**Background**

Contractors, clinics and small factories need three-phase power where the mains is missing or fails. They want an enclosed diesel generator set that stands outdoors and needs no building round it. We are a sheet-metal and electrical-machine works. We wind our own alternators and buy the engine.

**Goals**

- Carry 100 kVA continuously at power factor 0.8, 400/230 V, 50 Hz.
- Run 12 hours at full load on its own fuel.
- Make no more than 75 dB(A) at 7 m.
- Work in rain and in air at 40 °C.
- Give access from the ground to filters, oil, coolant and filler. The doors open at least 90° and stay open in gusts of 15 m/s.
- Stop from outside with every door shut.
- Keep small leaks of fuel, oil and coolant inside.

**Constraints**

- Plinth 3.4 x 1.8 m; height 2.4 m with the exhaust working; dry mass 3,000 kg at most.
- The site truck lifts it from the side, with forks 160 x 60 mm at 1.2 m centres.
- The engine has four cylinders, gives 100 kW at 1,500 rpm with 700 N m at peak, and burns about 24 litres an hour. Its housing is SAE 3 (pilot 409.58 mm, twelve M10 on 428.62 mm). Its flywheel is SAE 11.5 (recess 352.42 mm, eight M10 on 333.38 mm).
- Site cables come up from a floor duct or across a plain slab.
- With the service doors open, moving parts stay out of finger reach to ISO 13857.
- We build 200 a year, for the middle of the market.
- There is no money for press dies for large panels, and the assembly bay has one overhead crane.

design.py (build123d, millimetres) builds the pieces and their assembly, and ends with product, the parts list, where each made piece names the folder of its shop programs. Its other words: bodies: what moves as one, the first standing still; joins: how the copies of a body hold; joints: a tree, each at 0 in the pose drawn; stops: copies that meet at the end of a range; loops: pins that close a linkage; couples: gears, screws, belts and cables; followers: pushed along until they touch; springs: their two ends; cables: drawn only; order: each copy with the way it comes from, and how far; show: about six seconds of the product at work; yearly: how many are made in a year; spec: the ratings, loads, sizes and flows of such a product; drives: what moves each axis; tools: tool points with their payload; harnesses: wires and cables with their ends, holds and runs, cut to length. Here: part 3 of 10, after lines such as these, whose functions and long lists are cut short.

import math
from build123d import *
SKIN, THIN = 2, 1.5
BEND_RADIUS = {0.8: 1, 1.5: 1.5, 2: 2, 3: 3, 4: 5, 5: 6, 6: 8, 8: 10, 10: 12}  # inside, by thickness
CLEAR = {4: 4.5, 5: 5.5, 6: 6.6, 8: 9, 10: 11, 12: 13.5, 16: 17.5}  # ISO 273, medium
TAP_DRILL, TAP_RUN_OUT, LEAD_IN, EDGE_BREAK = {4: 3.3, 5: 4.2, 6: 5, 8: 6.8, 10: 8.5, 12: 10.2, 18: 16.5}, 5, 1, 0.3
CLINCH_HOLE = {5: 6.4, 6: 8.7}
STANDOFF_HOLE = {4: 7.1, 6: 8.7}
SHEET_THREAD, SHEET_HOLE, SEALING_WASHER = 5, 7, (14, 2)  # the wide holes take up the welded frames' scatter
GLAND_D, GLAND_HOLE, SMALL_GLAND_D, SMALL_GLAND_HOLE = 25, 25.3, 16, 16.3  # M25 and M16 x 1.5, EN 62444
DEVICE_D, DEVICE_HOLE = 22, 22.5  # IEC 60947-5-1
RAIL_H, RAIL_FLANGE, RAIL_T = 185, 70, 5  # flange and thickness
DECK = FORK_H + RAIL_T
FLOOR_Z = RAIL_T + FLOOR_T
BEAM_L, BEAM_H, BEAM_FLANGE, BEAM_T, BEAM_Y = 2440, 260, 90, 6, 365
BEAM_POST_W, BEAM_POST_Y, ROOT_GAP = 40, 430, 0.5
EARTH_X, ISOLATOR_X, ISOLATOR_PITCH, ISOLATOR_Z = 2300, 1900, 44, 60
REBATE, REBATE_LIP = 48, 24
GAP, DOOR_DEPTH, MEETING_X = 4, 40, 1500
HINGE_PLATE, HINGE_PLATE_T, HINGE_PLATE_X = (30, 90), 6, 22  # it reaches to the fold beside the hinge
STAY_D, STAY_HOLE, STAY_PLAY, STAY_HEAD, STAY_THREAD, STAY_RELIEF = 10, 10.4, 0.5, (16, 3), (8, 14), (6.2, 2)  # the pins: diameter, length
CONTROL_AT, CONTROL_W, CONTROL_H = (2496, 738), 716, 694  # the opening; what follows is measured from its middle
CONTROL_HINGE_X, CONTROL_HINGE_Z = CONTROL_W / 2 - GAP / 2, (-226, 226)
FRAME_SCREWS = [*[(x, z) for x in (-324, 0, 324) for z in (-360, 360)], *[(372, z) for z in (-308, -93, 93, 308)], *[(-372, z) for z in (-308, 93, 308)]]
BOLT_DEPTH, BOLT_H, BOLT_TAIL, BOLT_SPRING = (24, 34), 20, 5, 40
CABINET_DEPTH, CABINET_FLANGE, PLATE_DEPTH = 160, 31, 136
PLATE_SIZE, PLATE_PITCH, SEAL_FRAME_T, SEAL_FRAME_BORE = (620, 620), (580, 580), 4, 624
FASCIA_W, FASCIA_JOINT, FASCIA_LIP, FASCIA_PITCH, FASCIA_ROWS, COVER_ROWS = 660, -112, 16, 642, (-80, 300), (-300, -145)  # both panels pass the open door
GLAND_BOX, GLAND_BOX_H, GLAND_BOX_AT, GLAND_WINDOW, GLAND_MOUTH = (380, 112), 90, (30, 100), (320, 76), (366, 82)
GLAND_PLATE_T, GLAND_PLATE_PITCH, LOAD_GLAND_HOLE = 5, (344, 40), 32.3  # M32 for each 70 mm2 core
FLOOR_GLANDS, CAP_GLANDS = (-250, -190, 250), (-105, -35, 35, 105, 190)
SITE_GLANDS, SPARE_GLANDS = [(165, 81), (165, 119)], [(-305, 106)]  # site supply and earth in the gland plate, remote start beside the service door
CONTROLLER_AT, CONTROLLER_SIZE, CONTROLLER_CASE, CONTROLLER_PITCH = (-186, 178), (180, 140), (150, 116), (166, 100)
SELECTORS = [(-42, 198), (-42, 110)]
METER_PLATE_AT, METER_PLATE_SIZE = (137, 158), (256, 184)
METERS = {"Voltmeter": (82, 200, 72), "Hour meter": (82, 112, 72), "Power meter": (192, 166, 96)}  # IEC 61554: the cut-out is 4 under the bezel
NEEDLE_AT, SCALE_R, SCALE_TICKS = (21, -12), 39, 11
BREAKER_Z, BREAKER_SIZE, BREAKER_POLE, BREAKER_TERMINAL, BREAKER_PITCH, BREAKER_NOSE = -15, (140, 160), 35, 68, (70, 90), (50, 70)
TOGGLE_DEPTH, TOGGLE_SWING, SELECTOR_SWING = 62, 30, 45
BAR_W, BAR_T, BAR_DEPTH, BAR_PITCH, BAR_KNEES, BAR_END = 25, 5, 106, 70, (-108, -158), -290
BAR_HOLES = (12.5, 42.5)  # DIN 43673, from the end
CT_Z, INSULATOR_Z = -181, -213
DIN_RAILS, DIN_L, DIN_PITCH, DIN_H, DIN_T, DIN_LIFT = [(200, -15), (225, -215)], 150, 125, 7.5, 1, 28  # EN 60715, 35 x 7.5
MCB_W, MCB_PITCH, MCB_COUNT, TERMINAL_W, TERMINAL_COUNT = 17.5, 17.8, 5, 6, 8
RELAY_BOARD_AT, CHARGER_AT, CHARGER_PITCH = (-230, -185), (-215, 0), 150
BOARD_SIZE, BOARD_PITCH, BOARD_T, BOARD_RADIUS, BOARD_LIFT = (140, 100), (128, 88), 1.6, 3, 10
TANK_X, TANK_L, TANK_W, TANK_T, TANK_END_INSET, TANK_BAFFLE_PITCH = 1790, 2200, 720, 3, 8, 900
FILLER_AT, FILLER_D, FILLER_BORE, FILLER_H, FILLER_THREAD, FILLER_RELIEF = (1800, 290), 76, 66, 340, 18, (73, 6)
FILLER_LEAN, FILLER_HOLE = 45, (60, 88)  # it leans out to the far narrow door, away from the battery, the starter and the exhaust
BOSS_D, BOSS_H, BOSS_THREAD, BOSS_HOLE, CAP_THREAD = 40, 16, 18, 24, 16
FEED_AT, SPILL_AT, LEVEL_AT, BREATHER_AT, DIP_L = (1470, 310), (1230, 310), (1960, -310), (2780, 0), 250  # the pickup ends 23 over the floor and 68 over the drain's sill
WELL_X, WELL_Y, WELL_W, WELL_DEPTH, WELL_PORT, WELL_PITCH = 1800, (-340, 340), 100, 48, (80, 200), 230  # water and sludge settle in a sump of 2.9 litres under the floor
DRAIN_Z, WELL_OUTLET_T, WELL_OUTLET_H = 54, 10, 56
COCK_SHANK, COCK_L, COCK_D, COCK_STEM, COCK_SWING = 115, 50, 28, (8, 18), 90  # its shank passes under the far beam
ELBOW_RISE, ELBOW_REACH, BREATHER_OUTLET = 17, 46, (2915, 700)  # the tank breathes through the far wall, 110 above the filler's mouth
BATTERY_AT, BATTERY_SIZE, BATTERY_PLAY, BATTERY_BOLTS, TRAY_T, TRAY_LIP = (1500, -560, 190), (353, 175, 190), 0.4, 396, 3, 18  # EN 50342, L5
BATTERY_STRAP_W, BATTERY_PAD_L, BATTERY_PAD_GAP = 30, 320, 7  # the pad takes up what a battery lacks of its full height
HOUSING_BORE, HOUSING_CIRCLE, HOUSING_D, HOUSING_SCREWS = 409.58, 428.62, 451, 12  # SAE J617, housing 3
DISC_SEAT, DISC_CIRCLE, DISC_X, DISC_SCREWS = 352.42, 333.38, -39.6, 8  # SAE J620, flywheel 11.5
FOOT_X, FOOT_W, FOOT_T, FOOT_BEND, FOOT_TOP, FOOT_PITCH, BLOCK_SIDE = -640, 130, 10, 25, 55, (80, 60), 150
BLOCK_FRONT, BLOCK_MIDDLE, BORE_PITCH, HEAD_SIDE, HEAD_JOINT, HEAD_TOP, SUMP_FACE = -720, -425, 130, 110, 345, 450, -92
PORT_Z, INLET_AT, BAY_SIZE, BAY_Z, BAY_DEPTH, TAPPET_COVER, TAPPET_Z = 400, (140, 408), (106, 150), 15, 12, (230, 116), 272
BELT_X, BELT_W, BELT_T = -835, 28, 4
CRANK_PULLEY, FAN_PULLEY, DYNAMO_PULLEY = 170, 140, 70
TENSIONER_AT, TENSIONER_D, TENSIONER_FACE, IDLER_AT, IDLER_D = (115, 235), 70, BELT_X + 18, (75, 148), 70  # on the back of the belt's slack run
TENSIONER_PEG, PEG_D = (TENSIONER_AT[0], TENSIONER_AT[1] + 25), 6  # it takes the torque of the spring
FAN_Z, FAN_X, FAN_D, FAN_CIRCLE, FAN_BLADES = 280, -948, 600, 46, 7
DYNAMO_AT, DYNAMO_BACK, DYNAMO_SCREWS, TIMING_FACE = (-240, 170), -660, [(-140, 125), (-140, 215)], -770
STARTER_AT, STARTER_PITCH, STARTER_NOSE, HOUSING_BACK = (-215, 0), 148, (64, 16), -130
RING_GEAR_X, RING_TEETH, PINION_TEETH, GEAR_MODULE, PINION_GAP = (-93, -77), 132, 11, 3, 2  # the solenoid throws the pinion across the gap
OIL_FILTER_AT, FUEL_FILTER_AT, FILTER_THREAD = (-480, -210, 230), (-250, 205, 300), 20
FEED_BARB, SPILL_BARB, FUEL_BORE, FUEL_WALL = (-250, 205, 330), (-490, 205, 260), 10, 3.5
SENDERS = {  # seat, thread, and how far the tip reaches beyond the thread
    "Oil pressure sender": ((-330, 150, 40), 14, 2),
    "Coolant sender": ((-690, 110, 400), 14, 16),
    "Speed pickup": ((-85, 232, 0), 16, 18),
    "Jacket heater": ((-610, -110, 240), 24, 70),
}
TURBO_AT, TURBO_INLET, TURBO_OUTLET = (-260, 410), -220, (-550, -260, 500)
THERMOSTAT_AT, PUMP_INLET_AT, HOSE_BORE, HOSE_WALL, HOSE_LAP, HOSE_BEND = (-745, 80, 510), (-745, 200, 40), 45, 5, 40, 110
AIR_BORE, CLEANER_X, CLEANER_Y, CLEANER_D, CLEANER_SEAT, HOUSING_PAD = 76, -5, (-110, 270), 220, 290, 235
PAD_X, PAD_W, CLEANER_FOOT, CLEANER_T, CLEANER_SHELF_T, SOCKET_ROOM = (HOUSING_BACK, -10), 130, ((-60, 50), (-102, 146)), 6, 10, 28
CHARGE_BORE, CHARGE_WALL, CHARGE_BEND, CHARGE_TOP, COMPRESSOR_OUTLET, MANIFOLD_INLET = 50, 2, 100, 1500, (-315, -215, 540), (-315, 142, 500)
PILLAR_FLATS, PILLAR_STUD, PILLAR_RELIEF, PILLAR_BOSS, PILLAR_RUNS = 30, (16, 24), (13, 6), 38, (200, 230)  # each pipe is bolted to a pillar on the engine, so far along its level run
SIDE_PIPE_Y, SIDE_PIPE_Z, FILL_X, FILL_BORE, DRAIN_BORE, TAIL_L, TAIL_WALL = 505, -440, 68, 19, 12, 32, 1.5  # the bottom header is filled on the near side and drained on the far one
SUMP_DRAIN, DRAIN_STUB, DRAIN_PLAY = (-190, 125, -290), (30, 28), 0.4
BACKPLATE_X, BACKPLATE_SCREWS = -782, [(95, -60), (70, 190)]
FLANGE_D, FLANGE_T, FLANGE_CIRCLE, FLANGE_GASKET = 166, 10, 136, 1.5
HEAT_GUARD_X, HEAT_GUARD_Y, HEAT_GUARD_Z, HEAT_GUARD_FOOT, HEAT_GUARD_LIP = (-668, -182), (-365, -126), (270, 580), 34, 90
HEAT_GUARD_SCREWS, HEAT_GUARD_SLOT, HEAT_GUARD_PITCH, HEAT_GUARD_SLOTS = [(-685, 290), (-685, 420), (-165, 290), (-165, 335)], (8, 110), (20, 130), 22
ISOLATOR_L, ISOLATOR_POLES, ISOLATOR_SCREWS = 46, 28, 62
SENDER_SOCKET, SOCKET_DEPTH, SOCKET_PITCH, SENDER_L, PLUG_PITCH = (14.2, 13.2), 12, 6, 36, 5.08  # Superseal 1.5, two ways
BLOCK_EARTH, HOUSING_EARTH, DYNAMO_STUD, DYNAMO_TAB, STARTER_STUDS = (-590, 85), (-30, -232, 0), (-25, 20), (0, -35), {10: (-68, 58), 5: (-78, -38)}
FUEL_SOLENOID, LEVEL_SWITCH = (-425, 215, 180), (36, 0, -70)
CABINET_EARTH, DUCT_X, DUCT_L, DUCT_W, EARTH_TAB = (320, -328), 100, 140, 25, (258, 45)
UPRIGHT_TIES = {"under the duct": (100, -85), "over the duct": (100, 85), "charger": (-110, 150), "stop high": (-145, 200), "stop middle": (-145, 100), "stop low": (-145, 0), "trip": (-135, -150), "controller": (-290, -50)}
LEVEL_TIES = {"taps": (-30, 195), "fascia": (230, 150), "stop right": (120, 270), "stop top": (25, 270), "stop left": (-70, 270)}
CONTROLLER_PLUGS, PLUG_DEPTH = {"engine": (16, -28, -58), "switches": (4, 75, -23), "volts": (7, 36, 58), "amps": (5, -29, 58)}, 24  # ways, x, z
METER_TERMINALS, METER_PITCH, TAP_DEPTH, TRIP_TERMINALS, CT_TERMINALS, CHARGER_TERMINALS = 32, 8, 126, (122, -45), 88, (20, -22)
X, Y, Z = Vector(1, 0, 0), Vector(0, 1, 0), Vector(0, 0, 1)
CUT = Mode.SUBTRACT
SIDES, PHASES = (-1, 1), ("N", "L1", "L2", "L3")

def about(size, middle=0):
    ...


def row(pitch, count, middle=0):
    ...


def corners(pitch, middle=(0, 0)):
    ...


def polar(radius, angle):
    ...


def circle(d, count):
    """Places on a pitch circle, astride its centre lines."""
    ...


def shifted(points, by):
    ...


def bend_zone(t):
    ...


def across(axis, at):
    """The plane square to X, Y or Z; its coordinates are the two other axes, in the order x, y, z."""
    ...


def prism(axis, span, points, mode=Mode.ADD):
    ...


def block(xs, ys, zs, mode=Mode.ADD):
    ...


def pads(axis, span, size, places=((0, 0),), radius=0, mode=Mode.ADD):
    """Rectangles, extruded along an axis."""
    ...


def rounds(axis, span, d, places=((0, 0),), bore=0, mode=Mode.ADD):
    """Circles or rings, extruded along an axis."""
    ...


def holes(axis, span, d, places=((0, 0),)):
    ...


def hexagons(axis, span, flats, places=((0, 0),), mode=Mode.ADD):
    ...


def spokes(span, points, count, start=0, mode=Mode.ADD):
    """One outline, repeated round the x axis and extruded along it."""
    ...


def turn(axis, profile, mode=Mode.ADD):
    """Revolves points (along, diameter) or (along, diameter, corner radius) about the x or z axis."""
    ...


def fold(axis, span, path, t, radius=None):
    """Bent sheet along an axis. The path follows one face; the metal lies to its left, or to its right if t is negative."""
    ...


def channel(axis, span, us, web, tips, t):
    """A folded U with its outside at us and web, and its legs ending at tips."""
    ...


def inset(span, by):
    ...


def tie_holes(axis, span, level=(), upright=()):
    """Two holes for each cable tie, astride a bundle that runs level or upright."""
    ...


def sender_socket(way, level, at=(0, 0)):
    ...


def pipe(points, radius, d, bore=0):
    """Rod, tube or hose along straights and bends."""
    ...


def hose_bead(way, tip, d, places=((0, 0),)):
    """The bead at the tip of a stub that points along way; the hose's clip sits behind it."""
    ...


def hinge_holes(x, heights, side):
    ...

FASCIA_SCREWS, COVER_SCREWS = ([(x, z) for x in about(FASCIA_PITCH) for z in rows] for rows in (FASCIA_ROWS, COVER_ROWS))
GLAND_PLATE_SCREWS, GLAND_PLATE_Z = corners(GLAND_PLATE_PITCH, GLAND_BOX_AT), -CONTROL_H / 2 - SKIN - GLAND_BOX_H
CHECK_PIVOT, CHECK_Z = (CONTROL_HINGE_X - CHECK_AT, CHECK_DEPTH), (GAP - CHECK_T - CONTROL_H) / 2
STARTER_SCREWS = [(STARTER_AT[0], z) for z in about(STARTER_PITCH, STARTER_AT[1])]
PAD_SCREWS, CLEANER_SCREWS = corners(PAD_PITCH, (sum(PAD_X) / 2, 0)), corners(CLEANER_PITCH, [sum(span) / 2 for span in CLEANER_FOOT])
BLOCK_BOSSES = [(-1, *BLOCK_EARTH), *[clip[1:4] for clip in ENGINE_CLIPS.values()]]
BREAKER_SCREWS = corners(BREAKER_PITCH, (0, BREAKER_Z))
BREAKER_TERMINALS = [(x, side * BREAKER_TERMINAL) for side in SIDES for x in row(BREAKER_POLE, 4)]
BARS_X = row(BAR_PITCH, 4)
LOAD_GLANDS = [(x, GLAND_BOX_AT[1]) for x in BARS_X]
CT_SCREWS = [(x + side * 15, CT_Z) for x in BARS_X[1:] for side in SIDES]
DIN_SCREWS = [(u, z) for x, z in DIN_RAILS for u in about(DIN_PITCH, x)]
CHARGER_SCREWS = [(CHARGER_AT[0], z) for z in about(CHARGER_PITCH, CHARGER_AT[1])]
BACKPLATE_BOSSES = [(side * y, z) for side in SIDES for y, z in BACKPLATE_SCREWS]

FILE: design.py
# ======== Control cabinet
def make_cabinet():
    side, back = CONTROL_W / 2, CABINET_DEPTH - SKIN
    with BuildPart() as cabinet:
        fold(Z, about(CONTROL_H), [(-side - CABINET_FLANGE, SKIN), (-side, SKIN), (-side, back), (side, back), (side, SKIN), (side + HINGE_PLATE_X + HINGE_PLATE[0] / 2 + GAP, SKIN)], SKIN)
        block((-side - SKIN, -side), (BOLT_DEPTH[0] - 0.2, BOLT_DEPTH[1] + 2), about(BOLT_H + 4), CUT)  # the latch's strike
        holes(Y, (SKIN, 2 * SKIN), CLINCH_HOLE[5], [(x, z) for x, z in FRAME_SCREWS if abs(x) > side])
        holes(Y, (SKIN, 2 * SKIN), CLEAR[6], hinge_holes(CONTROL_HINGE_X, CONTROL_HINGE_Z, 1))
        holes(Y, (back, CABINET_DEPTH), STANDOFF_HOLE[6], corners(PLATE_PITCH))
        holes(Y, (back, CABINET_DEPTH), CLEAR[10], [CABINET_EARTH])
    return cabinet.part


def make_cabinet_cap(gland_holes=CAP_GLANDS):
    with BuildPart() as cap:
        fold(X, about(CONTROL_W + 2 * SKIN), [(SKIN, CABINET_FLANGE), (SKIN, 0), (CABINET_DEPTH, 0)], SKIN)
        holes(Y, (SKIN, 2 * SKIN), CLINCH_HOLE[5], [(x, z - CONTROL_H / 2) for x, z in FRAME_SCREWS if z > CONTROL_H / 2])
        holes(Z, (0, SKIN), GLAND_HOLE, [(x, BAR_DEPTH) for x in gland_holes[:-1]])
        holes(Z, (0, SKIN), SMALL_GLAND_HOLE, [(gland_holes[-1], BAR_DEPTH)])
    return cap.part


def make_cabinet_floor():
    with BuildPart() as floor:
        add(mirror(make_cabinet_cap(FLOOR_GLANDS), Plane.XY, mode=Mode.PRIVATE))
        holes(Z, (-SKIN, 0), STAY_HOLE, [CHECK_PIVOT])
        holes(Z, (-SKIN, 0), GLAND_HOLE, SPARE_GLANDS)
        pads(Z, (-SKIN, 0), GLAND_MOUTH, [GLAND_BOX_AT], 8, CUT)
    return floor.part


def make_gland_box():  # it gives each load cable a straight run from its gland to its lug
    xs, ys, top = *map(about, GLAND_BOX, GLAND_BOX_AT), GLAND_BOX_H
    with BuildPart() as box:
        channel(Y, inset(ys, bend_zone(SKIN)), xs, 0, top, SKIN)
        channel(X, inset(xs, bend_zone(SKIN)), ys, 0, top, SKIN)
        pads(Z, (0, SKIN), GLAND_WINDOW, [GLAND_BOX_AT], 8, CUT)
        holes(Z, (0, SKIN), CLEAR[SHEET_THREAD], GLAND_PLATE_SCREWS)
    return box.part


def make_gland_plate():  # aluminium, as each hole takes one phase
    """The installer glands the cables to it in the open, draws it up by their tails, and screws it from above, through the control door."""
    span = (-GLAND_PLATE_T, 0)
    with BuildPart() as plate:
        pads(Z, span, [size - 2 * bend_zone(SKIN) for size in GLAND_BOX], [GLAND_BOX_AT], 6)
        holes(Z, span, LOAD_GLAND_HOLE, LOAD_GLANDS)
        holes(Z, span, GLAND_HOLE, SITE_GLANDS)
        holes(Z, span, SHEET_THREAD, GLAND_PLATE_SCREWS)
    return plate.part


def make_seal_frame():  # seam-welded into the cabinet all round: it carries the door's seal, and inside that the panels
    with BuildPart() as frame:
        pads(Y, (0, SEAL_FRAME_T), (CONTROL_W, CONTROL_H))
        pads(Y, (0, SEAL_FRAME_T), (SEAL_FRAME_BORE, SEAL_FRAME_BORE), radius=4, mode=CUT)
        holes(Y, (0, SEAL_FRAME_T), SHEET_THREAD, FASCIA_SCREWS + COVER_SCREWS)
    return frame.part


def cabinet_panel(side):
    """The panel above or below the joint."""
    edge = FASCIA_JOINT + side * ROOT_GAP
    block(about(FASCIA_W), (0, SKIN), (edge + side * bend_zone(SKIN), side * FASCIA_W / 2))
    fold(X, about(SEAL_FRAME_BORE - GAP), [(0, edge + side * FASCIA_LIP), (0, edge), (FASCIA_LIP, edge)], side * SKIN)


def make_terminal_cover():  # over the load bars, the site's terminals and the relay board; it carries nothing
    with BuildPart() as cover:
        cabinet_panel(-1)
        holes(Y, (0, SKIN), CLEAR[5], COVER_SCREWS)
    return cover.part


def make_fascia():
    with BuildPart() as fascia:
        cabinet_panel(1)
        pads(Y, (0, SKIN), [size - 16 for size in METER_PLATE_SIZE], [METER_PLATE_AT], 2, CUT)
        pads(Y, (0, SKIN), [size + 1 for size in CONTROLLER_CASE], [CONTROLLER_AT], mode=CUT)
        pads(Y, (0, SKIN), [size + 2 for size in BREAKER_NOSE], [(0, BREAKER_Z)], mode=CUT)
        pads(Y, (0, SKIN), (MCB_COUNT * MCB_PITCH + 1, 46), [DIN_RAILS[0]], mode=CUT)  # DIN 43880 window
        holes(Y, (0, SKIN), DEVICE_HOLE, SELECTORS)
        holes(Y, (0, SKIN), CLEAR[4], corners(CONTROLLER_PITCH, CONTROLLER_AT))
        holes(Y, (0, SKIN), CLEAR[5], FASCIA_SCREWS)
    return fascia.part


def make_meter_plate():
    with BuildPart() as plate:
        pads(Y, (0, SKIN), METER_PLATE_SIZE, [METER_PLATE_AT], 4)
        for x, z, bezel in METERS.values():
            pads(Y, (0, SKIN), (bezel - 3.8, bezel - 3.8), [(x, z)], mode=CUT)
    return plate.part


def make_meter(bezel, needle=False, ways=2):
    with BuildPart() as meter:
        pads(Y, (-6, 0), (bezel, bezel), radius=2)
        pads(Y, (-6, -4), (bezel - 10, bezel - 24), [(0, 7)], mode=CUT)
        pads(Y, (0, 44), (bezel - 4.4, bezel - 4.4))
        for side in SIDES:  # spring clips
            prism(Z, about(20), [(side * (bezel / 2 - 2.2), SKIN), (side * (bezel / 2 - 1.3), SKIN), (side * (bezel / 2 - 2.2), 12)])
        if ways == 2:
            holes(X, (-bezel / 2, 10 - bezel / 2), 4, [(METER_TERMINALS, z) for z in row(METER_PITCH, ways)])
        else:
            holes(Z, (bezel / 2 - 10, bezel / 2), 4, [(x, METER_TERMINALS) for x in row(METER_PITCH, ways)])
        if needle:
            prism(Y, (-5, -4), shifted([(0, -1.5), (0, 1.5), (3 - SCALE_R, 0)], NEEDLE_AT))
            with BuildSketch(across(Y, -4)):
                with Locations(NEEDLE_AT), PolarLocations(SCALE_R, SCALE_TICKS, 90, 90, endpoint=True):
                    Rectangle(4, 0.6)
            extrude(amount=0.3, dir=Y, mode=CUT)
        else:
            rounds(Y, (-7, -6), 6, [(x, 9 - bezel / 2) for x in row(16, 3)])
    return meter.part

def make_controller():
    with BuildPart() as controller:
        pads(Y, (-10, 0), CONTROLLER_SIZE, radius=4)
        pads(Y, (-10, -8), (CONTROLLER_SIZE[0] - 18, CONTROLLER_SIZE[1] - 32), radius=2, mode=CUT)
        pads(Y, (0, 40), CONTROLLER_CASE, radius=3)
        holes(Y, (-7, 0), 4, corners(CONTROLLER_PITCH))
        for ways, x, z in CONTROLLER_PLUGS.values():  # headers for pluggable terminals, 8 deep
            size = (ways * PLUG_PITCH + 0.3, 16)
            pads(Y, about(15.2, PLUG_DEPTH), size[::-1] if x == CONTROLLER_CASE[0] / 2 else size, [(x, z)], mode=CUT)
    return controller.part


def make_controller_face():
    with BuildPart() as face:
        pads(Y, (-10, -8), (CONTROLLER_SIZE[0] - 18, CONTROLLER_SIZE[1] - 32), radius=2)
        pads(Y, (-10, -9), (76, 50), [(-34, 18)], mode=CUT)  # display
        rounds(Y, (-11.5, -10), 14, [(x, -36) for x in row(30, 5)] + shifted([polar(19, 90 * k) for k in range(4)], (44, 18)))
    return face.part


def make_mounting_plate():
    with BuildPart() as plate:
        pads(Y, (0, SKIN), PLATE_SIZE, radius=5)
        holes(Y, (0, SKIN), CLEAR[6], corners(PLATE_PITCH) + [(x, INSULATOR_Z) for x in BARS_X])
        holes(Y, (0, SKIN), CLINCH_HOLE[5], BREAKER_SCREWS + CHARGER_SCREWS)
        holes(Y, (0, SKIN), STANDOFF_HOLE[4], DIN_SCREWS + corners(BOARD_PITCH, RELAY_BOARD_AT))
        holes(Y, (0, SKIN), CLEAR[4], CT_SCREWS)
        tie_holes(Y, (0, SKIN), LEVEL_TIES.values(), UPRIGHT_TIES.values())
    return plate.part


def make_main_breaker():
    front, palm = REBATE + 2 * SKIN, BAR_DEPTH + BAR_T
    with BuildPart() as breaker:
        pads(Y, (front, PLATE_DEPTH), BREAKER_SIZE, radius=2)
        pads(Y, (REBATE - SKIN, front), BREAKER_NOSE, radius=3)
        pads(Y, (REBATE - SKIN, TOGGLE_DEPTH + 10), (16.2, 30), mode=CUT)
        rounds(X, about(20), 5, [(TOGGLE_DEPTH, 0)])
        pads(Y, (front, palm), (BAR_W + 2, 28), BREAKER_TERMINALS, mode=CUT)
        holes(Y, (palm, palm + 18), 8, BREAKER_TERMINALS)
        holes(Y, (front, PLATE_DEPTH), CLEAR[5], corners(BREAKER_PITCH))
        holes(Y, (front, PLATE_DEPTH - 14), 10.5, corners(BREAKER_PITCH))
        holes(Z, about(16, BREAKER_SIZE[1] / 2), 4, [(x, TAP_DEPTH) for x in row(BREAKER_POLE, 4)])  # voltage taps
        holes(X, about(16, -BREAKER_SIZE[0] / 2), 4, [(TRIP_TERMINALS[0], z) for z in about(METER_PITCH, TRIP_TERMINALS[1])])
    return breaker.part


def make_breaker_toggle():
    with BuildPart() as toggle:
        rounds(X, about(16), 16)
        pads(X, about(16), (38, 9), [(-19, 0)], 3)
        holes(X, about(16), 5.1)
    return toggle.part


def make_output_bar(pole):
    top, foot = pole * BREAKER_POLE, pole * BAR_PITCH
    mitre = BAR_W / 2 * math.tan(math.atan2(foot - top, BAR_KNEES[0] - BAR_KNEES[1]) / 2)
    head = BREAKER_Z - BREAKER_TERMINAL
    left, right = ([(top + s * BAR_W / 2, head + BAR_W / 2, 2), (top + s * BAR_W / 2, BAR_KNEES[0] + s * mitre, 5), (foot + s * BAR_W / 2, BAR_KNEES[1] + s * mitre, 5), (foot + s * BAR_W / 2, BAR_END, 2)] for s in SIDES)
    with BuildPart() as bar:
        prism(Y, about(BAR_T), left + right[::-1])
        holes(Y, about(BAR_T), CLEAR[8], [(top, head)])
        holes(Y, about(BAR_T), CLEAR[6], [(foot, INSULATOR_Z)])
        holes(Y, about(BAR_T), CLEAR[10], [(foot, BAR_END + z) for z in BAR_HOLES])
    return bar.part


def make_bar_insulator():
    height = PLATE_DEPTH - BAR_DEPTH - BAR_T
    with BuildPart() as insulator:
        rounds(Z, (0, height), 20)
        hexagons(Z, inset((0, height), 7), 24)
        holes(Z, (0, 11), 6)
        holes(Z, (height - 11, height), 6)
    return insulator.part


def make_current_transformer():
    with BuildPart() as transformer:
        pads(Z, about(28), (54, 2 * (PLATE_DEPTH - BAR_DEPTH) - BAR_T), [(0, BAR_DEPTH + BAR_T / 2)], 5)
        pads(Z, about(28), (BAR_W + 3, BAR_T + 3), [(0, BAR_DEPTH + BAR_T / 2)], mode=CUT)
        holes(Y, (PLATE_DEPTH - 8, PLATE_DEPTH), 4, [(x - BARS_X[1], 0) for x, _ in CT_SCREWS[:2]])
        holes(Z, (6, 14), 4, [(x, CT_TERMINALS) for x in about(METER_PITCH)])
    return transformer.part


def make_din_rail():  # EN 60715, 35 x 7.5; y = 0 is the lips' front face
    half = [(17.5, 0), (17.5, DIN_T), (13.5, DIN_T), (13.5, DIN_H)], [(13.5 - DIN_T, DIN_H - DIN_T), (13.5 - DIN_T, 0)]
    with BuildPart() as rail:
        prism(X, about(DIN_L), [(y, z) for z, y in [*half[0], *[(-z, y) for z, y in half[0][::-1] + half[1][::-1]], *half[1]]])
        holes(Y, (0, DIN_H), 5.3, [(x, 0) for x in about(DIN_PITCH)])
    return rail.part


def din_foot(width):
    """Hooks behind the lips of an EN 60715 rail."""
    for side in SIDES:
        prism(X, about(width), [(y, side * z) for y, z in [(0, 17.6), (DIN_T + 0.15, 17.6), (DIN_T + 0.15, 16.3), (5, 17.6), (5, 24), (0, 24)]])


def make_miniature_breaker():  # DIN 43880
    with BuildPart() as breaker:
        pads(Y, (-44, 0), (MCB_W, 86))
        pads(Y, (-60, -44), (MCB_W, 45))
        pads(Y, (-69, -60), (10, 8), [(0, 6)], 2)
        din_foot(MCB_W)
        holes(Y, (-44, -36), 7, [(0, z) for z in about(66)])
        for side in SIDES:
            pads(Z, (side * 33, side * 43), (8, 8), [(0, -20)], mode=CUT)
    return breaker.part


def make_terminal_strip():
    with BuildPart() as strip:
        prism(X, about(TERMINAL_W * TERMINAL_COUNT), [(0, -24), (0, 24), (-26, 24), (-38, 13), (-38, -13), (-26, -24)])
        din_foot(TERMINAL_W * TERMINAL_COUNT)
        pads(Y, (-38, -32), (4, 4), [(x, side * 8) for x in row(TERMINAL_W, TERMINAL_COUNT) for side in SIDES], mode=CUT)
        for side in SIDES:
            pads(Z, (side * 14, side * 24), (4, 6), [(x, -16) for x in row(TERMINAL_W, TERMINAL_COUNT)], mode=CUT)
    return strip.part


def make_battery_charger():
    with BuildPart() as charger:
        pads(Y, (-SKIN, 0), (100, CHARGER_PITCH + 16), radius=4)
        pads(Y, (-55, 0), (100, CHARGER_PITCH - 20), radius=4)
        pads(Y, (-55, -50), (4, CHARGER_PITCH - 50), [(x, 0) for x in row(10, 8)], mode=CUT)
        holes(Y, (-SKIN, 0), CLEAR[5], [(0, z) for z in about(CHARGER_PITCH)])
        for z, ways in zip(about(CHARGER_PITCH - 20), (2, 3)):  # 12 V below, mains above
            holes(Z, about(16, z), 4, [(x, CHARGER_TERMINALS[1]) for x in row(METER_PITCH, ways, CHARGER_TERMINALS[0])])
    return charger.part


def make_board():  # regulator and relay boards
    with BuildPart() as board:
        pads(Z, (0, BOARD_T), BOARD_SIZE, radius=BOARD_RADIUS)
        holes(Z, (0, BOARD_T), 4.3, corners(BOARD_PITCH))
    return board.part


# ======== Fuel tank and battery
def make_tank_trough():
    with BuildPart() as trough:
        channel(X, about(TANK_L), about(TANK_W), 0, BEAM_H - TANK_T, TANK_T)
        pads(Z, (0, TANK_T), WELL_PORT, [(WELL_X - TANK_X, y) for y in row(WELL_PITCH, 3)], 10, CUT)
    return trough.part


def make_tank_end():
    side, top = TANK_W / 2 - TANK_T, BEAM_H - TANK_T
    with BuildPart() as end:
        prism(X, about(TANK_T), [(-side, top), (-side, TANK_T, BEND_RADIUS[TANK_T]), (side, TANK_T, BEND_RADIUS[TANK_T]), (side, top)])
    return end.part


def make_tank_sump():
    with BuildPart() as sump:
        channel(Y, WELL_Y, about(WELL_W), -WELL_DEPTH, 0, TANK_T)
    return sump.part


def make_sump_end(thickness, thread=0):
    """It stands proud of the sump, for a fillet weld all round; the thick one is the cock's boss."""
    with BuildPart() as end:
        block(about(WELL_W + 4 * TANK_T), (0, thickness), (-WELL_OUTLET_H, 0))
        if thread:
            holes(Y, (0, thickness), thread, [(0, DRAIN_Z - DECK)])
    return end.part


def make_tank_baffle():
    side, top, clip = TANK_W / 2 - TANK_T, BEAM_H - 25, 40
    with BuildPart() as baffle:
        prism(X, about(TANK_T), [(-side, top), (-side, clip), (clip - side, TANK_T), (side - clip, TANK_T), (side, clip), (side, top)])
        holes(X, about(TANK_T), 90, [(y, top / 2) for y in row(220, 3)])
    return baffle.part


def make_tank_lid():
    with BuildPart() as lid:
        pads(Z, (-TANK_T, 0), (TANK_L, TANK_W))
        holes(Z, (-TANK_T, 0), BOSS_HOLE, shifted([FEED_AT, SPILL_AT, LEVEL_AT, BREATHER_AT], (-TANK_X, 0)))
        pads(Z, (-TANK_T, 0), FILLER_HOLE, shifted([FILLER_AT], (-TANK_X, 0)), FILLER_HOLE[0] / 2 - 1, CUT)
    return lid.part


def make_tank_lug():
    with BuildPart() as lug:
        pads(Z, (0, RAIL_T), (60, 130), [(0, -40)], 6)
        holes(Z, (0, RAIL_T), CLEAR[10])
    return lug.part


def make_tank_boss():
    with BuildPart() as boss:
        turn(Z, [(0, BOSS_THREAD), (0, BOSS_D), (BOSS_H - LEAD_IN, BOSS_D), (BOSS_H, BOSS_D - 2 * LEAD_IN), (BOSS_H, BOSS_THREAD)])
    return boss.part


def make_filler_neck():
    run_out, (root, width) = FILLER_H - FILLER_THREAD, FILLER_RELIEF
    with BuildPart() as neck:
        rounds(Z, (-FILLER_D, FILLER_H), FILLER_D)
        chamfer(neck.edges().sort_by(Axis.Z)[-1], (FILLER_D - root) / 2)
        rounds(Z, (run_out - width, run_out), FILLER_D, bore=root, mode=CUT)
        holes(Z, (-FILLER_D, FILLER_H), FILLER_BORE)
        split(bisect_by=Plane.XY.rotated((0, -FILLER_LEAN, 0)))
    return neck.part


def make_filler_cap(d):
    with BuildPart() as cap:
        turn(Z, [(0, 0), (0, d), (-CAP_THREAD, d), (-CAP_THREAD, d + 12), (6, d + 12, 4), (6, 0)])
        pads(Z, (6, 20), (d - 6, 12), radius=5)
    return cap.part


def tank_fitting():
    rounds(Z, (-12, 0), BOSS_THREAD)
    hexagons(Z, (0, 10), 24)


def make_drain_plug():
    with BuildPart() as plug:
        tank_fitting()
    return plug.part


def make_dip_tube():
    with BuildPart() as tube:
        tank_fitting()
        rounds(Z, (-DIP_L, 40), FUEL_BORE)
        holes(Z, (-BEAM_H, 40), FUEL_BORE - 2)
    return tube.part


def make_level_sender():
    with BuildPart() as sender:
        tank_fitting()
        rounds(Z, (-BEAM_H, 0), 14)
        rounds(Z, (10, SENDER_L), 23)
        sender_socket(Z, SENDER_L)
    return sender.part


def make_tank_breather():
    with BuildPart() as breather:
        tank_fitting()
        turn(Z, [(10, 0), (10, 34), (17, 34, 4), (17, 0)])
        holes(Z, (-12, 9), 10)
        holes(Y, about(30), 6, [(0, 5)])
    return breather.part


def make_tank_elbow():
    bore = DRAIN_BORE - 2 * TAIL_WALL
    with BuildPart() as elbow:
        tank_fitting()
        pads(Z, (10, ELBOW_RISE + 8), (16, 16), radius=3)
        rounds(Y, (0, ELBOW_REACH), DRAIN_BORE, [(0, ELBOW_RISE)])
        hose_bead(Y, ELBOW_REACH, DRAIN_BORE, [(0, ELBOW_RISE)])
        holes(Z, (-12, ELBOW_RISE + 5), bore + 1)
        holes(Y, (0, ELBOW_REACH), bore, [(0, ELBOW_RISE)])
    return elbow.part


def make_drain_cock():
    """It is screwed into the tank's sump, so that the hose behind it stands dry."""
    (inlet, outlet), (stem, neck) = about(COCK_L), COCK_STEM
    seat, tip = inlet - COCK_SHANK, outlet + TAIL_L
    with BuildPart() as cock:
        rounds(Y, (seat - WELL_OUTLET_T, inlet), BOSS_THREAD)
        rounds(Y, (seat, seat + 4), 24)  # sealing collar
        rounds(Y, (inlet, outlet), COCK_D)
        hexagons(Y, (inlet, inlet + 12), 30)
        rounds(Z, (0, neck), 2 * stem)
        rounds(Y, (outlet, tip), DRAIN_BORE)
        hose_bead(Y, tip, DRAIN_BORE)
        holes(Y, (seat - WELL_OUTLET_T, -stem), DRAIN_BORE)
        holes(Y, (stem, tip), DRAIN_BORE - 2 * TAIL_WALL)
        holes(Z, (neck - 10, neck), stem + 0.1)
    return cock.part


def make_cock_handle():
    stem, neck = COCK_STEM
    with BuildPart() as handle:
        rounds(Z, (neck - 10, neck + 2), stem)
        rounds(Z, (neck + 1, neck + 10), 2 * stem)
        pads(Z, (neck + 2, neck + 14), (46, 6), radius=2)
    return handle.part


def make_battery_tray():
    legs, lips = about(BATTERY_BOLTS + 50), about(BATTERY_SIZE[1] + BATTERY_PLAY + 2 * TRAY_T)
    with BuildPart() as stand:
        channel(Y, inset(lips, bend_zone(TRAY_T)), legs, 0, FLOOR_Z - BATTERY_AT[2], TRAY_T)
        channel(X, inset(legs, bend_zone(TRAY_T)), lips, -TRAY_T, TRAY_LIP, TRAY_T)
        holes(Z, (-TRAY_T, 0), CLEAR[8], [(x, 0) for x in about(BATTERY_BOLTS)])
    return stand.part


def make_battery():
    length, width, height = BATTERY_SIZE
    with BuildPart() as battery:
        pads(Z, (0, 10.5), (length, width), radius=8)  # hold-down ledge B13
        fillet(battery.faces().sort_by(Axis.Z)[0].edges(), 3)
        pads(Z, (0, height - 30), (length - 8, width - 8), radius=6)
        pads(Z, (height - 30, height), (length, width), radius=8)
        fillet(battery.faces().sort_by(Axis.Z)[-1].edges(), 3)
        pads(Z, (height - 20, height), (70, 70), [(side * (length / 2 - 30), width / 2 - 30) for side in SIDES], 8, CUT)
        for side, foot in zip(SIDES, (19.5, 17.9)):  # EN 50342 posts, plus and minus, taper 1 in 9
            with Locations((side * (length / 2 - 30), width / 2 - 30, height - 20)):
                Cone(foot / 2, (foot - 17 / 9) / 2, 17, align=(Align.CENTER, Align.CENTER, Align.MIN))
        holes(Z, (height - 1, height), 22, [(x, -50) for x in row(54, 6)])
    return battery.part


def make_battery_strap():
    end = (BATTERY_SIZE[0] + BATTERY_PLAY) / 2
    half = [(end, BATTERY_SIZE[2] + BATTERY_PAD_GAP), (end, 0), (BATTERY_BOLTS / 2 + 15, 0)]
    with BuildPart() as strap:
        fold(Y, about(BATTERY_STRAP_W), [(-x, z) for x, z in half[::-1]] + half, TRAY_T)
        holes(Z, (0, TRAY_T), CLEAR[8], [(x, 0) for x in about(BATTERY_BOLTS)])
    return strap.part


def make_isolator_bracket():
    with BuildPart() as bracket:
        fold(X, about(ISOLATOR_PITCH + 36), [(-35, ISOLATOR_Z + 30), (-35, 0), (20, 0)], TRAY_T)
        holes(Z, (0, TRAY_T), CLEAR[10], [(x, 0) for x in about(ISOLATOR_PITCH)])
        holes(Y, (-35, 0), DEVICE_HOLE, [(0, ISOLATOR_Z)])
        holes(Y, (-35, 0), CLEAR[5], [(x, ISOLATOR_Z) for x in about(ISOLATOR_SCREWS)])
    return bracket.part


def make_isolator():
    with BuildPart() as isolator:
        turn(Z, [(-ISOLATOR_L, 0), (-ISOLATOR_L, 50, 2), (-12, 50), (-12, DEVICE_D), (5, DEVICE_D), (5, 18.2), (-6, 18.2), (-6, 0)])
        pads(Z, (-21, -12), (ISOLATOR_SCREWS + 14, 24), radius=8)
        holes(Z, (-21, -12), 5, [(x, 0) for x in about(ISOLATOR_SCREWS)])
        holes(Z, (-ISOLATOR_L, 24 - ISOLATOR_L), 10, [(x, 0) for x in about(ISOLATOR_POLES)])  # its two copper poles
    return isolator.part


# ======== Engine
CYLINDERS = row(BORE_PITCH, 4, BLOCK_MIDDLE)


def flange_bolts(way, level, places):
    """The heads of M8 flange bolts on a face that looks along way."""
    axis, sign = way * sum(way), sum(way)
    rounds(axis, (level, level + 2 * sign), 17, places)
    hexagons(axis, (level, level + 8 * sign), 13, places)


def make_engine():
    with BuildPart() as engine:
        gasket = [(HEAD_SIDE, HEAD_JOINT), (HEAD_SIDE - 4, HEAD_JOINT), (HEAD_SIDE - 4, HEAD_JOINT + 5), (HEAD_SIDE, HEAD_JOINT + 5)]
        side = [(BLOCK_SIDE, SUMP_FACE), (BLOCK_SIDE, 110, 30), (HEAD_SIDE, 190, 30), *gasket, (HEAD_SIDE, HEAD_TOP)]
        prism(X, (BLOCK_FRONT, HOUSING_BACK), side + [(-y, *rest) for y, *rest in side[::-1]])  # crankcase, block and head
        for way in SIDES:  # bays between the main bearings' webs, and the bosses in them
            bay = (way * (BLOCK_SIDE - BAY_DEPTH), way * BLOCK_SIDE)
            pads(Y, bay, BAY_SIZE, [(x, BAY_Z) for x in CYLINDERS[1:]], 20, CUT)
            seats = [(x, z) for (x, y, z), *_ in SENDERS.values() if y == way * BLOCK_SIDE]
            rounds(Y, bay, 38, seats + [(x, z) for face, x, z in BLOCK_BOSSES if face == way])
        pads(Z, (130, HEAD_JOINT - 5), (14, 2 * HEAD_SIDE + 24), [(x, 0) for x in row(BORE_PITCH, 5, BLOCK_MIDDLE) if x != BLOCK_MIDDLE], 5)  # ribs between the bores
        rounds(Y, (-HEAD_SIDE - 6, -HEAD_SIDE), 44, [(x, 290) for x in CYLINDERS], bore=34)  # core plugs
        pads(Y, (HEAD_SIDE, HEAD_SIDE + 4), TAPPET_COVER, [(BLOCK_MIDDLE, TAPPET_Z)], 14)
        pads(Y, (HEAD_SIDE, HEAD_SIDE + 10), [size - 54 for size in TAPPET_COVER], [(BLOCK_MIDDLE, TAPPET_Z)], 14)
        flange_bolts(Y, HEAD_SIDE + 4, [(x, z) for x in row(TAPPET_COVER[0] / 2 - 14, 3, BLOCK_MIDDLE) for z in about(TAPPET_COVER[1] - 28, TAPPET_Z)])
        timing_case = [(-120, SUMP_FACE, 30), (120, SUMP_FACE, 30), (160, 20, 30), (160, 100), (250, 100, 20), (250, 265, 40), (90, 350, 30), (-90, 350, 30), (-165, 250, 30), (-165, 60, 30)]
        prism(X, (TIMING_FACE, BLOCK_FRONT), timing_case)
        rounds(X, (BELT_X + 18, TIMING_FACE), 110, [(0, 0), (0, FAN_Z)])  # front seal and fan bearing
        rounds(X, (BACKPLATE_X, TIMING_FACE), 22, BACKPLATE_BOSSES)
        rounds(Y, (HEAT_GUARD_Y[1], -HEAD_SIDE), 22, HEAT_GUARD_SCREWS)
        turn(X, [(HOUSING_BACK, 0), (HOUSING_BACK, 400, 12), (-95, HOUSING_D, 20), (0, HOUSING_D), (0, 0)])  # flywheel housing
        pads(X, (HOUSING_BACK, -60), (130, 190), [STARTER_AT], 50)
        block(PAD_X, about(PAD_W), (180, HOUSING_PAD))
        rounds(Y, (200, SENDERS["Speed pickup"][0][1]), 36, [SENDERS["Speed pickup"][0][::2]])
        rounds(Y, (-200, HOUSING_EARTH[1]), 36, [HOUSING_EARTH[::2]])
        turn(X, [(-110, 0), (-110, 390), (-90, HOUSING_BORE), (0, HOUSING_BORE), (0, 0)], CUT)
        for (x, y, z), root in ((THERMOSTAT_AT, 340), (PUMP_INLET_AT, 155)):  # coolant outlet and inlet
            rounds(Z, (root, z), HOSE_BORE, [(x, y)])
            rounds(Z, (root, z + math.copysign(HOSE_LAP + 5, root - z)), 72, [(x, y)])
            holes(Z, (z, (root + z) / 2), HOSE_BORE - 8, [(x, y)])
        for x, y, z in (OIL_FILTER_AT, FUEL_FILTER_AT):  # filter heads
            pads(Z, (z, z + 30), (90, 160), [(x, y - math.copysign(35, y))], 40)
            rounds(Z, (z - 15, z), FILTER_THREAD, [(x, y)])
        rounds(Z, (FEED_BARB[2], FEED_BARB[2] + 30), FUEL_BORE, [FEED_BARB[:2]], bore=FUEL_BORE - 3)
        rounds(Z, (FEED_BARB[2], FEED_BARB[2] + 20), 44, [(FEED_BARB[0], 150)])  # hand primer
        pads(X, about(450, BLOCK_MIDDLE), (70, 64), [INLET_AT], 18)  # inlet manifold
        rounds(Z, (INLET_AT[1], MANIFOLD_INLET[2]), CHARGE_BORE, [MANIFOLD_INLET[:2]])
        hose_bead(Z, MANIFOLD_INLET[2], CHARGE_BORE, [MANIFOLD_INLET[:2]])
        rounds(Z, (HEAD_TOP - PILLAR_BOSS, HEAD_TOP), PILLAR_BOSS, PILLARS)
        holes(Z, (INLET_AT[1], MANIFOLD_INLET[2]), CHARGE_BORE - 6, [MANIFOLD_INLET[:2]])
        flange_bolts(Y, INLET_AT[0] + 35, [(x, INLET_AT[1]) for x in row(100, 5, BLOCK_MIDDLE)])
        for x in (-712, -146):  # lifting eyes
            pads(X, (x, x + 10), (64, 130), [(-30, 470)], 28)
            holes(X, (x, x + 10), 32, [(-30, 503)])
        holes(X, (BELT_X, 0), 80.1)
        holes(X, (BELT_X, -740), 30.1, [(0, FAN_Z)])
        holes(X, (-24, 0), 10, circle(HOUSING_CIRCLE, HOUSING_SCREWS))
        holes(X, (HOUSING_BACK, HOUSING_BACK + 20), 10, STARTER_SCREWS)
        holes(X, (HOUSING_BACK, RING_GEAR_X[1] + 5), STARTER_NOSE[0] + 0.1, [STARTER_AT])
        holes(X, (TIMING_FACE, TIMING_FACE + 20), 10, DYNAMO_SCREWS)
        holes(X, (TIMING_FACE, TIMING_FACE + 26), 10, [TENSIONER_AT])
        holes(X, (TIMING_FACE, TIMING_FACE + PEG_D + 2), PEG_D + 0.1, [TENSIONER_PEG])
        holes(Z, (HEAD_TOP - PILLAR_STUD[1] - 4, HEAD_TOP), PILLAR_STUD[0], PILLARS)
        holes(X, (BACKPLATE_X, BACKPLATE_X + 20), 8, BACKPLATE_BOSSES)
        holes(Y, (HEAT_GUARD_Y[1], HEAT_GUARD_Y[1] + 22), 8, HEAT_GUARD_SCREWS)
        holes(Z, (HOUSING_PAD - 22, HOUSING_PAD), 10, PAD_SCREWS)
        for way in SIDES:
            holes(Y, (way * BLOCK_SIDE, way * (BLOCK_SIDE - 25)), 12, corners(FOOT_PITCH, (FOOT_X, 0)))
        for (x, y, z), thread, tip in SENDERS.values():
            for d, depth in ((thread, 15), (thread - 2, 15 + tip)):
                holes(Y, (y - math.copysign(depth, y), y), d, [(x, z)])
        for way, x, z in BLOCK_BOSSES:
            holes(Y, (way * BLOCK_SIDE, way * (BLOCK_SIDE - 22)), 8, [(x, z)])
        holes(Y, (HOUSING_EARTH[1], HOUSING_EARTH[1] + 24), 10, [HOUSING_EARTH[::2]])
    return engine.part


def make_rocker_cover():
    top, filler = HEAD_TOP + 80, (BLOCK_MIDDLE - BORE_PITCH, 0)
    with BuildPart() as cover:
        with BuildSketch(across(Z, HEAD_TOP)):
            with Locations((BLOCK_MIDDLE, 0)):
                RectangleRounded(530, 160, 30)
        extrude(amount=top - HEAD_TOP, taper=6)
        fillet(cover.faces().sort_by(Axis.Z)[-1].edges(), 16)
        pads(Z, (top, top + 3), (460, 5), [(BLOCK_MIDDLE, side * y) for side in SIDES for y in (38, 50)], 2)  # ribs
        flange_bolts(Z, top, [(x, 0) for x in CYLINDERS])
        rounds(Z, (top, top + 26), 54, [filler])  # the oil filler's cap, and its flutes
        holes(Z, (top + 10, top + 26), 12, shifted(circle(60, 8), filler))
    return cover.part


def make_sump():
    x, y, z = SUMP_DRAIN
    (front, back), flange = about(552, BLOCK_MIDDLE), SUMP_FACE - 8
    with BuildPart() as sump:
        prism(Y, about(2 * y), [(front, flange), (front, -200, 30), (-540, -200, 30), (-480, -310, 30), (back, -310, 30), (back, flange)])
        fillet([edge for face in sump.faces().filter_by(Axis.Y) for edge in face.edges() if edge.center().Z < flange - 1], 12)
        pads(Z, (flange, SUMP_FACE), (HOUSING_BACK - BLOCK_FRONT - 4, 2 * BLOCK_SIDE - 4), [(BLOCK_MIDDLE, 0)], 14)
        flange_bolts(-Z, flange, [(u, v) for u in row(BORE_PITCH / 2, 9, BLOCK_MIDDLE) for v in about(BLOCK_SIDE + y)])
        pads(Y, about(2 * y + 8), (16, 130), [(u, -200) for u in row(BORE_PITCH / 2, 4, -340)], 7)  # pressed beads
        rounds(Y, (y, y + TAIL_L), DRAIN_BORE, [(x, z)])
        hose_bead(Y, y + TAIL_L, DRAIN_BORE, [(x, z)])
        holes(Y, (y - 20, y + TAIL_L), DRAIN_BORE - 2 * TAIL_WALL, [(x, z)])
        pipe([(-180, 120, -180), (-180, 180, -180), (-180, 180, 130)], 30, 12)  # dipstick
        rounds(X, about(6, -180), 36, [(180, 143)], bore=22)
    return sump.part


def make_turbocharger():
    """With the exhaust manifold and the outlet elbow."""
    (y, z), (first, *inner, last), run = TURBO_AT, CYLINDERS, -HEAD_SIDE - 42
    with BuildPart() as turbo:
        pipe([(first, -HEAD_SIDE, PORT_Z), (first, run, PORT_Z), (last, run, PORT_Z), (last, -HEAD_SIDE, PORT_Z)], 32, 48)
        rounds(Y, (run + 2, -HEAD_SIDE), 42, [(x, PORT_Z) for x in inner])
        pads(Y, (-HEAD_SIDE - 9, -HEAD_SIDE), (92, 60), [(x, PORT_Z) for x in CYLINDERS], 14)
        flange_bolts(-Y, -HEAD_SIDE - 9, [(x + side * 34, PORT_Z + side * 18) for x in CYLINDERS for side in SIDES])
        pads(Y, (y, -150), (44, 40), [(-430, 396)], 8)
        for x, d in ((-430, 140), (-315, 160)):  # turbine and compressor scrolls
            with BuildSketch(across(Y, y)):
                with Locations((x, z + d / 4)):
                    RectangleRounded(60, d / 2 - 4, 24)
            revolve(axis=Axis((0, y, z), X))
        rounds(X, (-455, -300), 58, [TURBO_AT])
        for x in (-398, -347):  # V-band clamps
            rounds(X, about(12, x), 96, [TURBO_AT])
        rounds(X, (-300, TURBO_INLET), AIR_BORE, [TURBO_AT])
        pipe([(-450, y, z), (TURBO_OUTLET[0], y, z), TURBO_OUTLET], 56, 92)
        rounds(Z, (TURBO_OUTLET[2] - 16, TURBO_OUTLET[2]), FLANGE_D, [TURBO_OUTLET[:2]])
        rounds(Z, (z + 20, COMPRESSOR_OUTLET[2]), CHARGE_BORE, [COMPRESSOR_OUTLET[:2]])
        hose_bead(Z, COMPRESSOR_OUTLET[2], CHARGE_BORE, [COMPRESSOR_OUTLET[:2]])
        holes(Z, (z + 80, COMPRESSOR_OUTLET[2]), CHARGE_BORE - 6, [COMPRESSOR_OUTLET[:2]])
        pipe([(-372, y, z - 20), (-372, y, 230), (-372, -HEAD_SIDE, 230)], 50, 16)  # oil drain
        pipe([(-372, y, z + 20), (-372, y, 490), (-372, -96, 490), (-372, -96, HEAD_TOP)], 16, 8)  # oil feed
        holes(X, (-290, TURBO_INLET), AIR_BORE - 10, [TURBO_AT])
        holes(Z, (TURBO_OUTLET[2] - 34, TURBO_OUTLET[2]), 80, [TURBO_OUTLET[:2]])
        holes(Z, (TURBO_OUTLET[2] - 16, TURBO_OUTLET[2]), 10, shifted(circle(FLANGE_CIRCLE, 4), TURBO_OUTLET))
    return turbo.part


def make_injection_pump():
    with BuildPart() as pump:
        rounds(X, (BLOCK_FRONT, -680), 90, [(200, 205)])
        pads(X, (-685, -460), (100, 110), [(200, 205)], 16)
        pads(Y, (250, 253), (124, 50), [(-615, 215)], 10)  # the plungers' cover
        flange_bolts(Y, 253, [(x, 215) for x in about(90, -615)])
        rounds(Y, (250, 256), 56, [(-505, 205)])  # the governor's cover
        rounds(X, (-460, FUEL_SOLENOID[0]), 40, [FUEL_SOLENOID[1:]])
        sender_socket(X, FUEL_SOLENOID[0], FUEL_SOLENOID[1:])
        rounds(Z, (SPILL_BARB[2], SPILL_BARB[2] + 30), FUEL_BORE, [SPILL_BARB[:2]], bore=FUEL_BORE - 3)
        pipe([(-295, 200, 315), (-345, 200, 315), (-400, 226, 315), (-540, 226, 315), (-540, 226, 255)], 20, 8)  # from the filter to the lift pump inside
        hexagons(X, (-309, -295), 17, [(200, 315)])
        hexagons(Z, (255, 276), 17, [(-540, 226)])
        for k, x in enumerate(CYLINDERS):  # injection lines
            start, level = -665 + 32 * k, 440 - 24 * k
            hexagons(Z, (260, 282), 17, [(start, 190)])
            pipe([(start, 190, 280), (start, 190, level), (x, 190, level), (x, 190, 490), (x, 96, 490), (x, 96, 466)], 14, 6)
            hexagons(Z, (HEAD_TOP, HEAD_TOP + 20), 19, [(x, 96)])
    return pump.part


def pulley(d, at=(0, 0)):
    rounds(X, about(BELT_W + 1, BELT_X), d, [at])
    for side in SIDES:
        rounds(X, about(2, BELT_X + side * (BELT_W + 3) / 2), d + 6, [at])


def starter_gear(span, teeth):
    pitch = teeth * GEAR_MODULE / 2
    flank = [(pitch + rise * GEAR_MODULE, half * GEAR_MODULE) for rise, half in ((-1.5, 0.9), (0, 0.75), (1, 0.35))]
    rounds(X, span, 2 * (pitch - 1.25 * GEAR_MODULE))
    spokes(span, [(r, -w) for r, w in flank] + flank[::-1], teeth)

def make_crankshaft():
    """With its pulley, flywheel and ring gear; the throws stay inside the bought engine."""
    with BuildPart() as crank:
        turn(X, [(BELT_X, 0), (BELT_X, 80), (-105, 80), (-105, 380), (-30, 380), (-30, DISC_SEAT), (DISC_X, DISC_SEAT), (DISC_X, 310), (-62, 290), (-62, 0)])
        starter_gear(RING_GEAR_X, RING_TEETH)
        pulley(CRANK_PULLEY)
        hexagons(X, (BELT_X - 26, BELT_X), 18, circle(70, 4))
        holes(X, (DISC_X - 22, DISC_X), 10, circle(DISC_CIRCLE, DISC_SCREWS))
    return crank.part


def make_fan_drive():
    with BuildPart() as drive:
        turn(X, [(FAN_X - 4, 0), (FAN_X - 4, 25), (FAN_X, 25), (FAN_X, 66), (BELT_X, 66), (BELT_X, 30), (-740, 30), (-740, 0)])
        pulley(FAN_PULLEY)
        holes(X, (FAN_X, FAN_X + 20), 8, circle(FAN_CIRCLE, 4))
    return drive.part


def make_fan():
    with BuildPart() as blade:
        for radius, chord, pitch in ((80, 74, 42), (190, 120, 30), (FAN_D / 2 - 7, 130, 22)):
            with BuildSketch(across(Z, radius)):
                with Locations((-22, 0)):
                    Rectangle(4, chord, rotation=pitch)
        loft()
    with BuildPart() as fan:
        rounds(X, (-50, 6), 196)
        add([blade.part.rotate(Axis.X, k * 360 / FAN_BLADES) for k in range(FAN_BLADES)])
        holes(X, (-60, -4), 180)
        holes(X, (0, 20), 180)
        holes(X, (-4, 0), 25.1)
        holes(X, (-4, 0), CLEAR[8], circle(FAN_CIRCLE, 4))
    return fan.part


def make_fan_belt():  # its ribs and the pulleys' grooves are left off
    wheels = [(Vector(0, 0), CRANK_PULLEY / 2), (Vector(IDLER_AT), -IDLER_D / 2 - BELT_T), (Vector(0, FAN_Z), FAN_PULLEY / 2), (Vector(DYNAMO_AT), DYNAMO_PULLEY / 2)]
    spans = list(zip(wheels, wheels[1:] + wheels[:1]))
    normals = [(b - a).normalized().rotate(Axis.Z, -math.degrees(math.acos((ra - rb) / (b - a).length))) for (a, ra), (b, rb) in spans]
    with BuildPart() as belt:
        with BuildSketch(Plane.YZ):
            for out, mode in ((BELT_T, Mode.ADD), (0, CUT)):
                with BuildLine():
                    for ((a, ra), (b, rb)), normal, onward in zip(spans, normals, normals[1:] + normals[:1]):
                        run = Line(a + normal * (ra + out), b + normal * (rb + out))
                        TangentArc(run @ 1, b + onward * (rb + out), tangent=run % 1)
                make_face(mode=mode)
        extrude(amount=BELT_W / 2, both=True)
    return belt.part


def make_belt_tensioner():
    """The spring in its drum swings the arm against the belt; it is levered back to change one."""
    (front, back), middle = about(BELT_W + 2.2, BELT_X), (Vector(TENSIONER_AT) + IDLER_AT) / 2
    with BuildPart() as tensioner:
        rounds(X, (TENSIONER_FACE, TIMING_FACE), TENSIONER_D, [TENSIONER_AT])
        rounds(X, (TIMING_FACE, TIMING_FACE + PEG_D), PEG_D, [TENSIONER_PEG])
        with BuildSketch(across(X, TENSIONER_FACE)):
            SlotCenterPoint(middle, IDLER_AT, 36)
        extrude(amount=14)
        rounds(X, (front - 4, TENSIONER_FACE), 30, [IDLER_AT])
        rounds(X, (front, back), IDLER_D, [IDLER_AT], bore=17, mode=CUT)
        holes(X, (TENSIONER_FACE, TIMING_FACE), CLEAR[10], [TENSIONER_AT])
        pads(X, (TENSIONER_FACE, TENSIONER_FACE + 14), (13, 13), [middle], mode=CUT)  # for the lever's square
    return tensioner.part


def make_idler():
    with BuildPart() as idler:
        rounds(X, about(BELT_W + 2, BELT_X), IDLER_D, bore=17.1)
    return idler.part


def make_charging_alternator():
    with BuildPart() as case:
        rounds(X, (BELT_X + 18, DYNAMO_BACK), 130, [DYNAMO_AT])
        fillet(case.edges().filter_by(GeomType.CIRCLE), 14)
        pads(X, (TIMING_FACE - 10, TIMING_FACE), (80, 126), [(-162, DYNAMO_AT[1])], 16)
        holes(X, (-745, -700), 10, shifted(circle(132, 16), DYNAMO_AT))
        rounds(X, (DYNAMO_BACK, DYNAMO_BACK + 18), 8, shifted([DYNAMO_STUD], DYNAMO_AT))  # B+
        pads(X, (DYNAMO_BACK, DYNAMO_BACK + 10), (6.3, 0.8), shifted([DYNAMO_TAB], DYNAMO_AT))  # D+
        holes(X, (BELT_X, -700), 17.1, [DYNAMO_AT])
        holes(X, (TIMING_FACE - 10, TIMING_FACE), CLEAR[10], DYNAMO_SCREWS)
    return case.part


def make_charging_pulley():
    with BuildPart() as rotor:
        rounds(X, (BELT_X, -700), 17)
        pulley(DYNAMO_PULLEY)
        hexagons(X, (BELT_X - 26, BELT_X), 24)
    return rotor.part
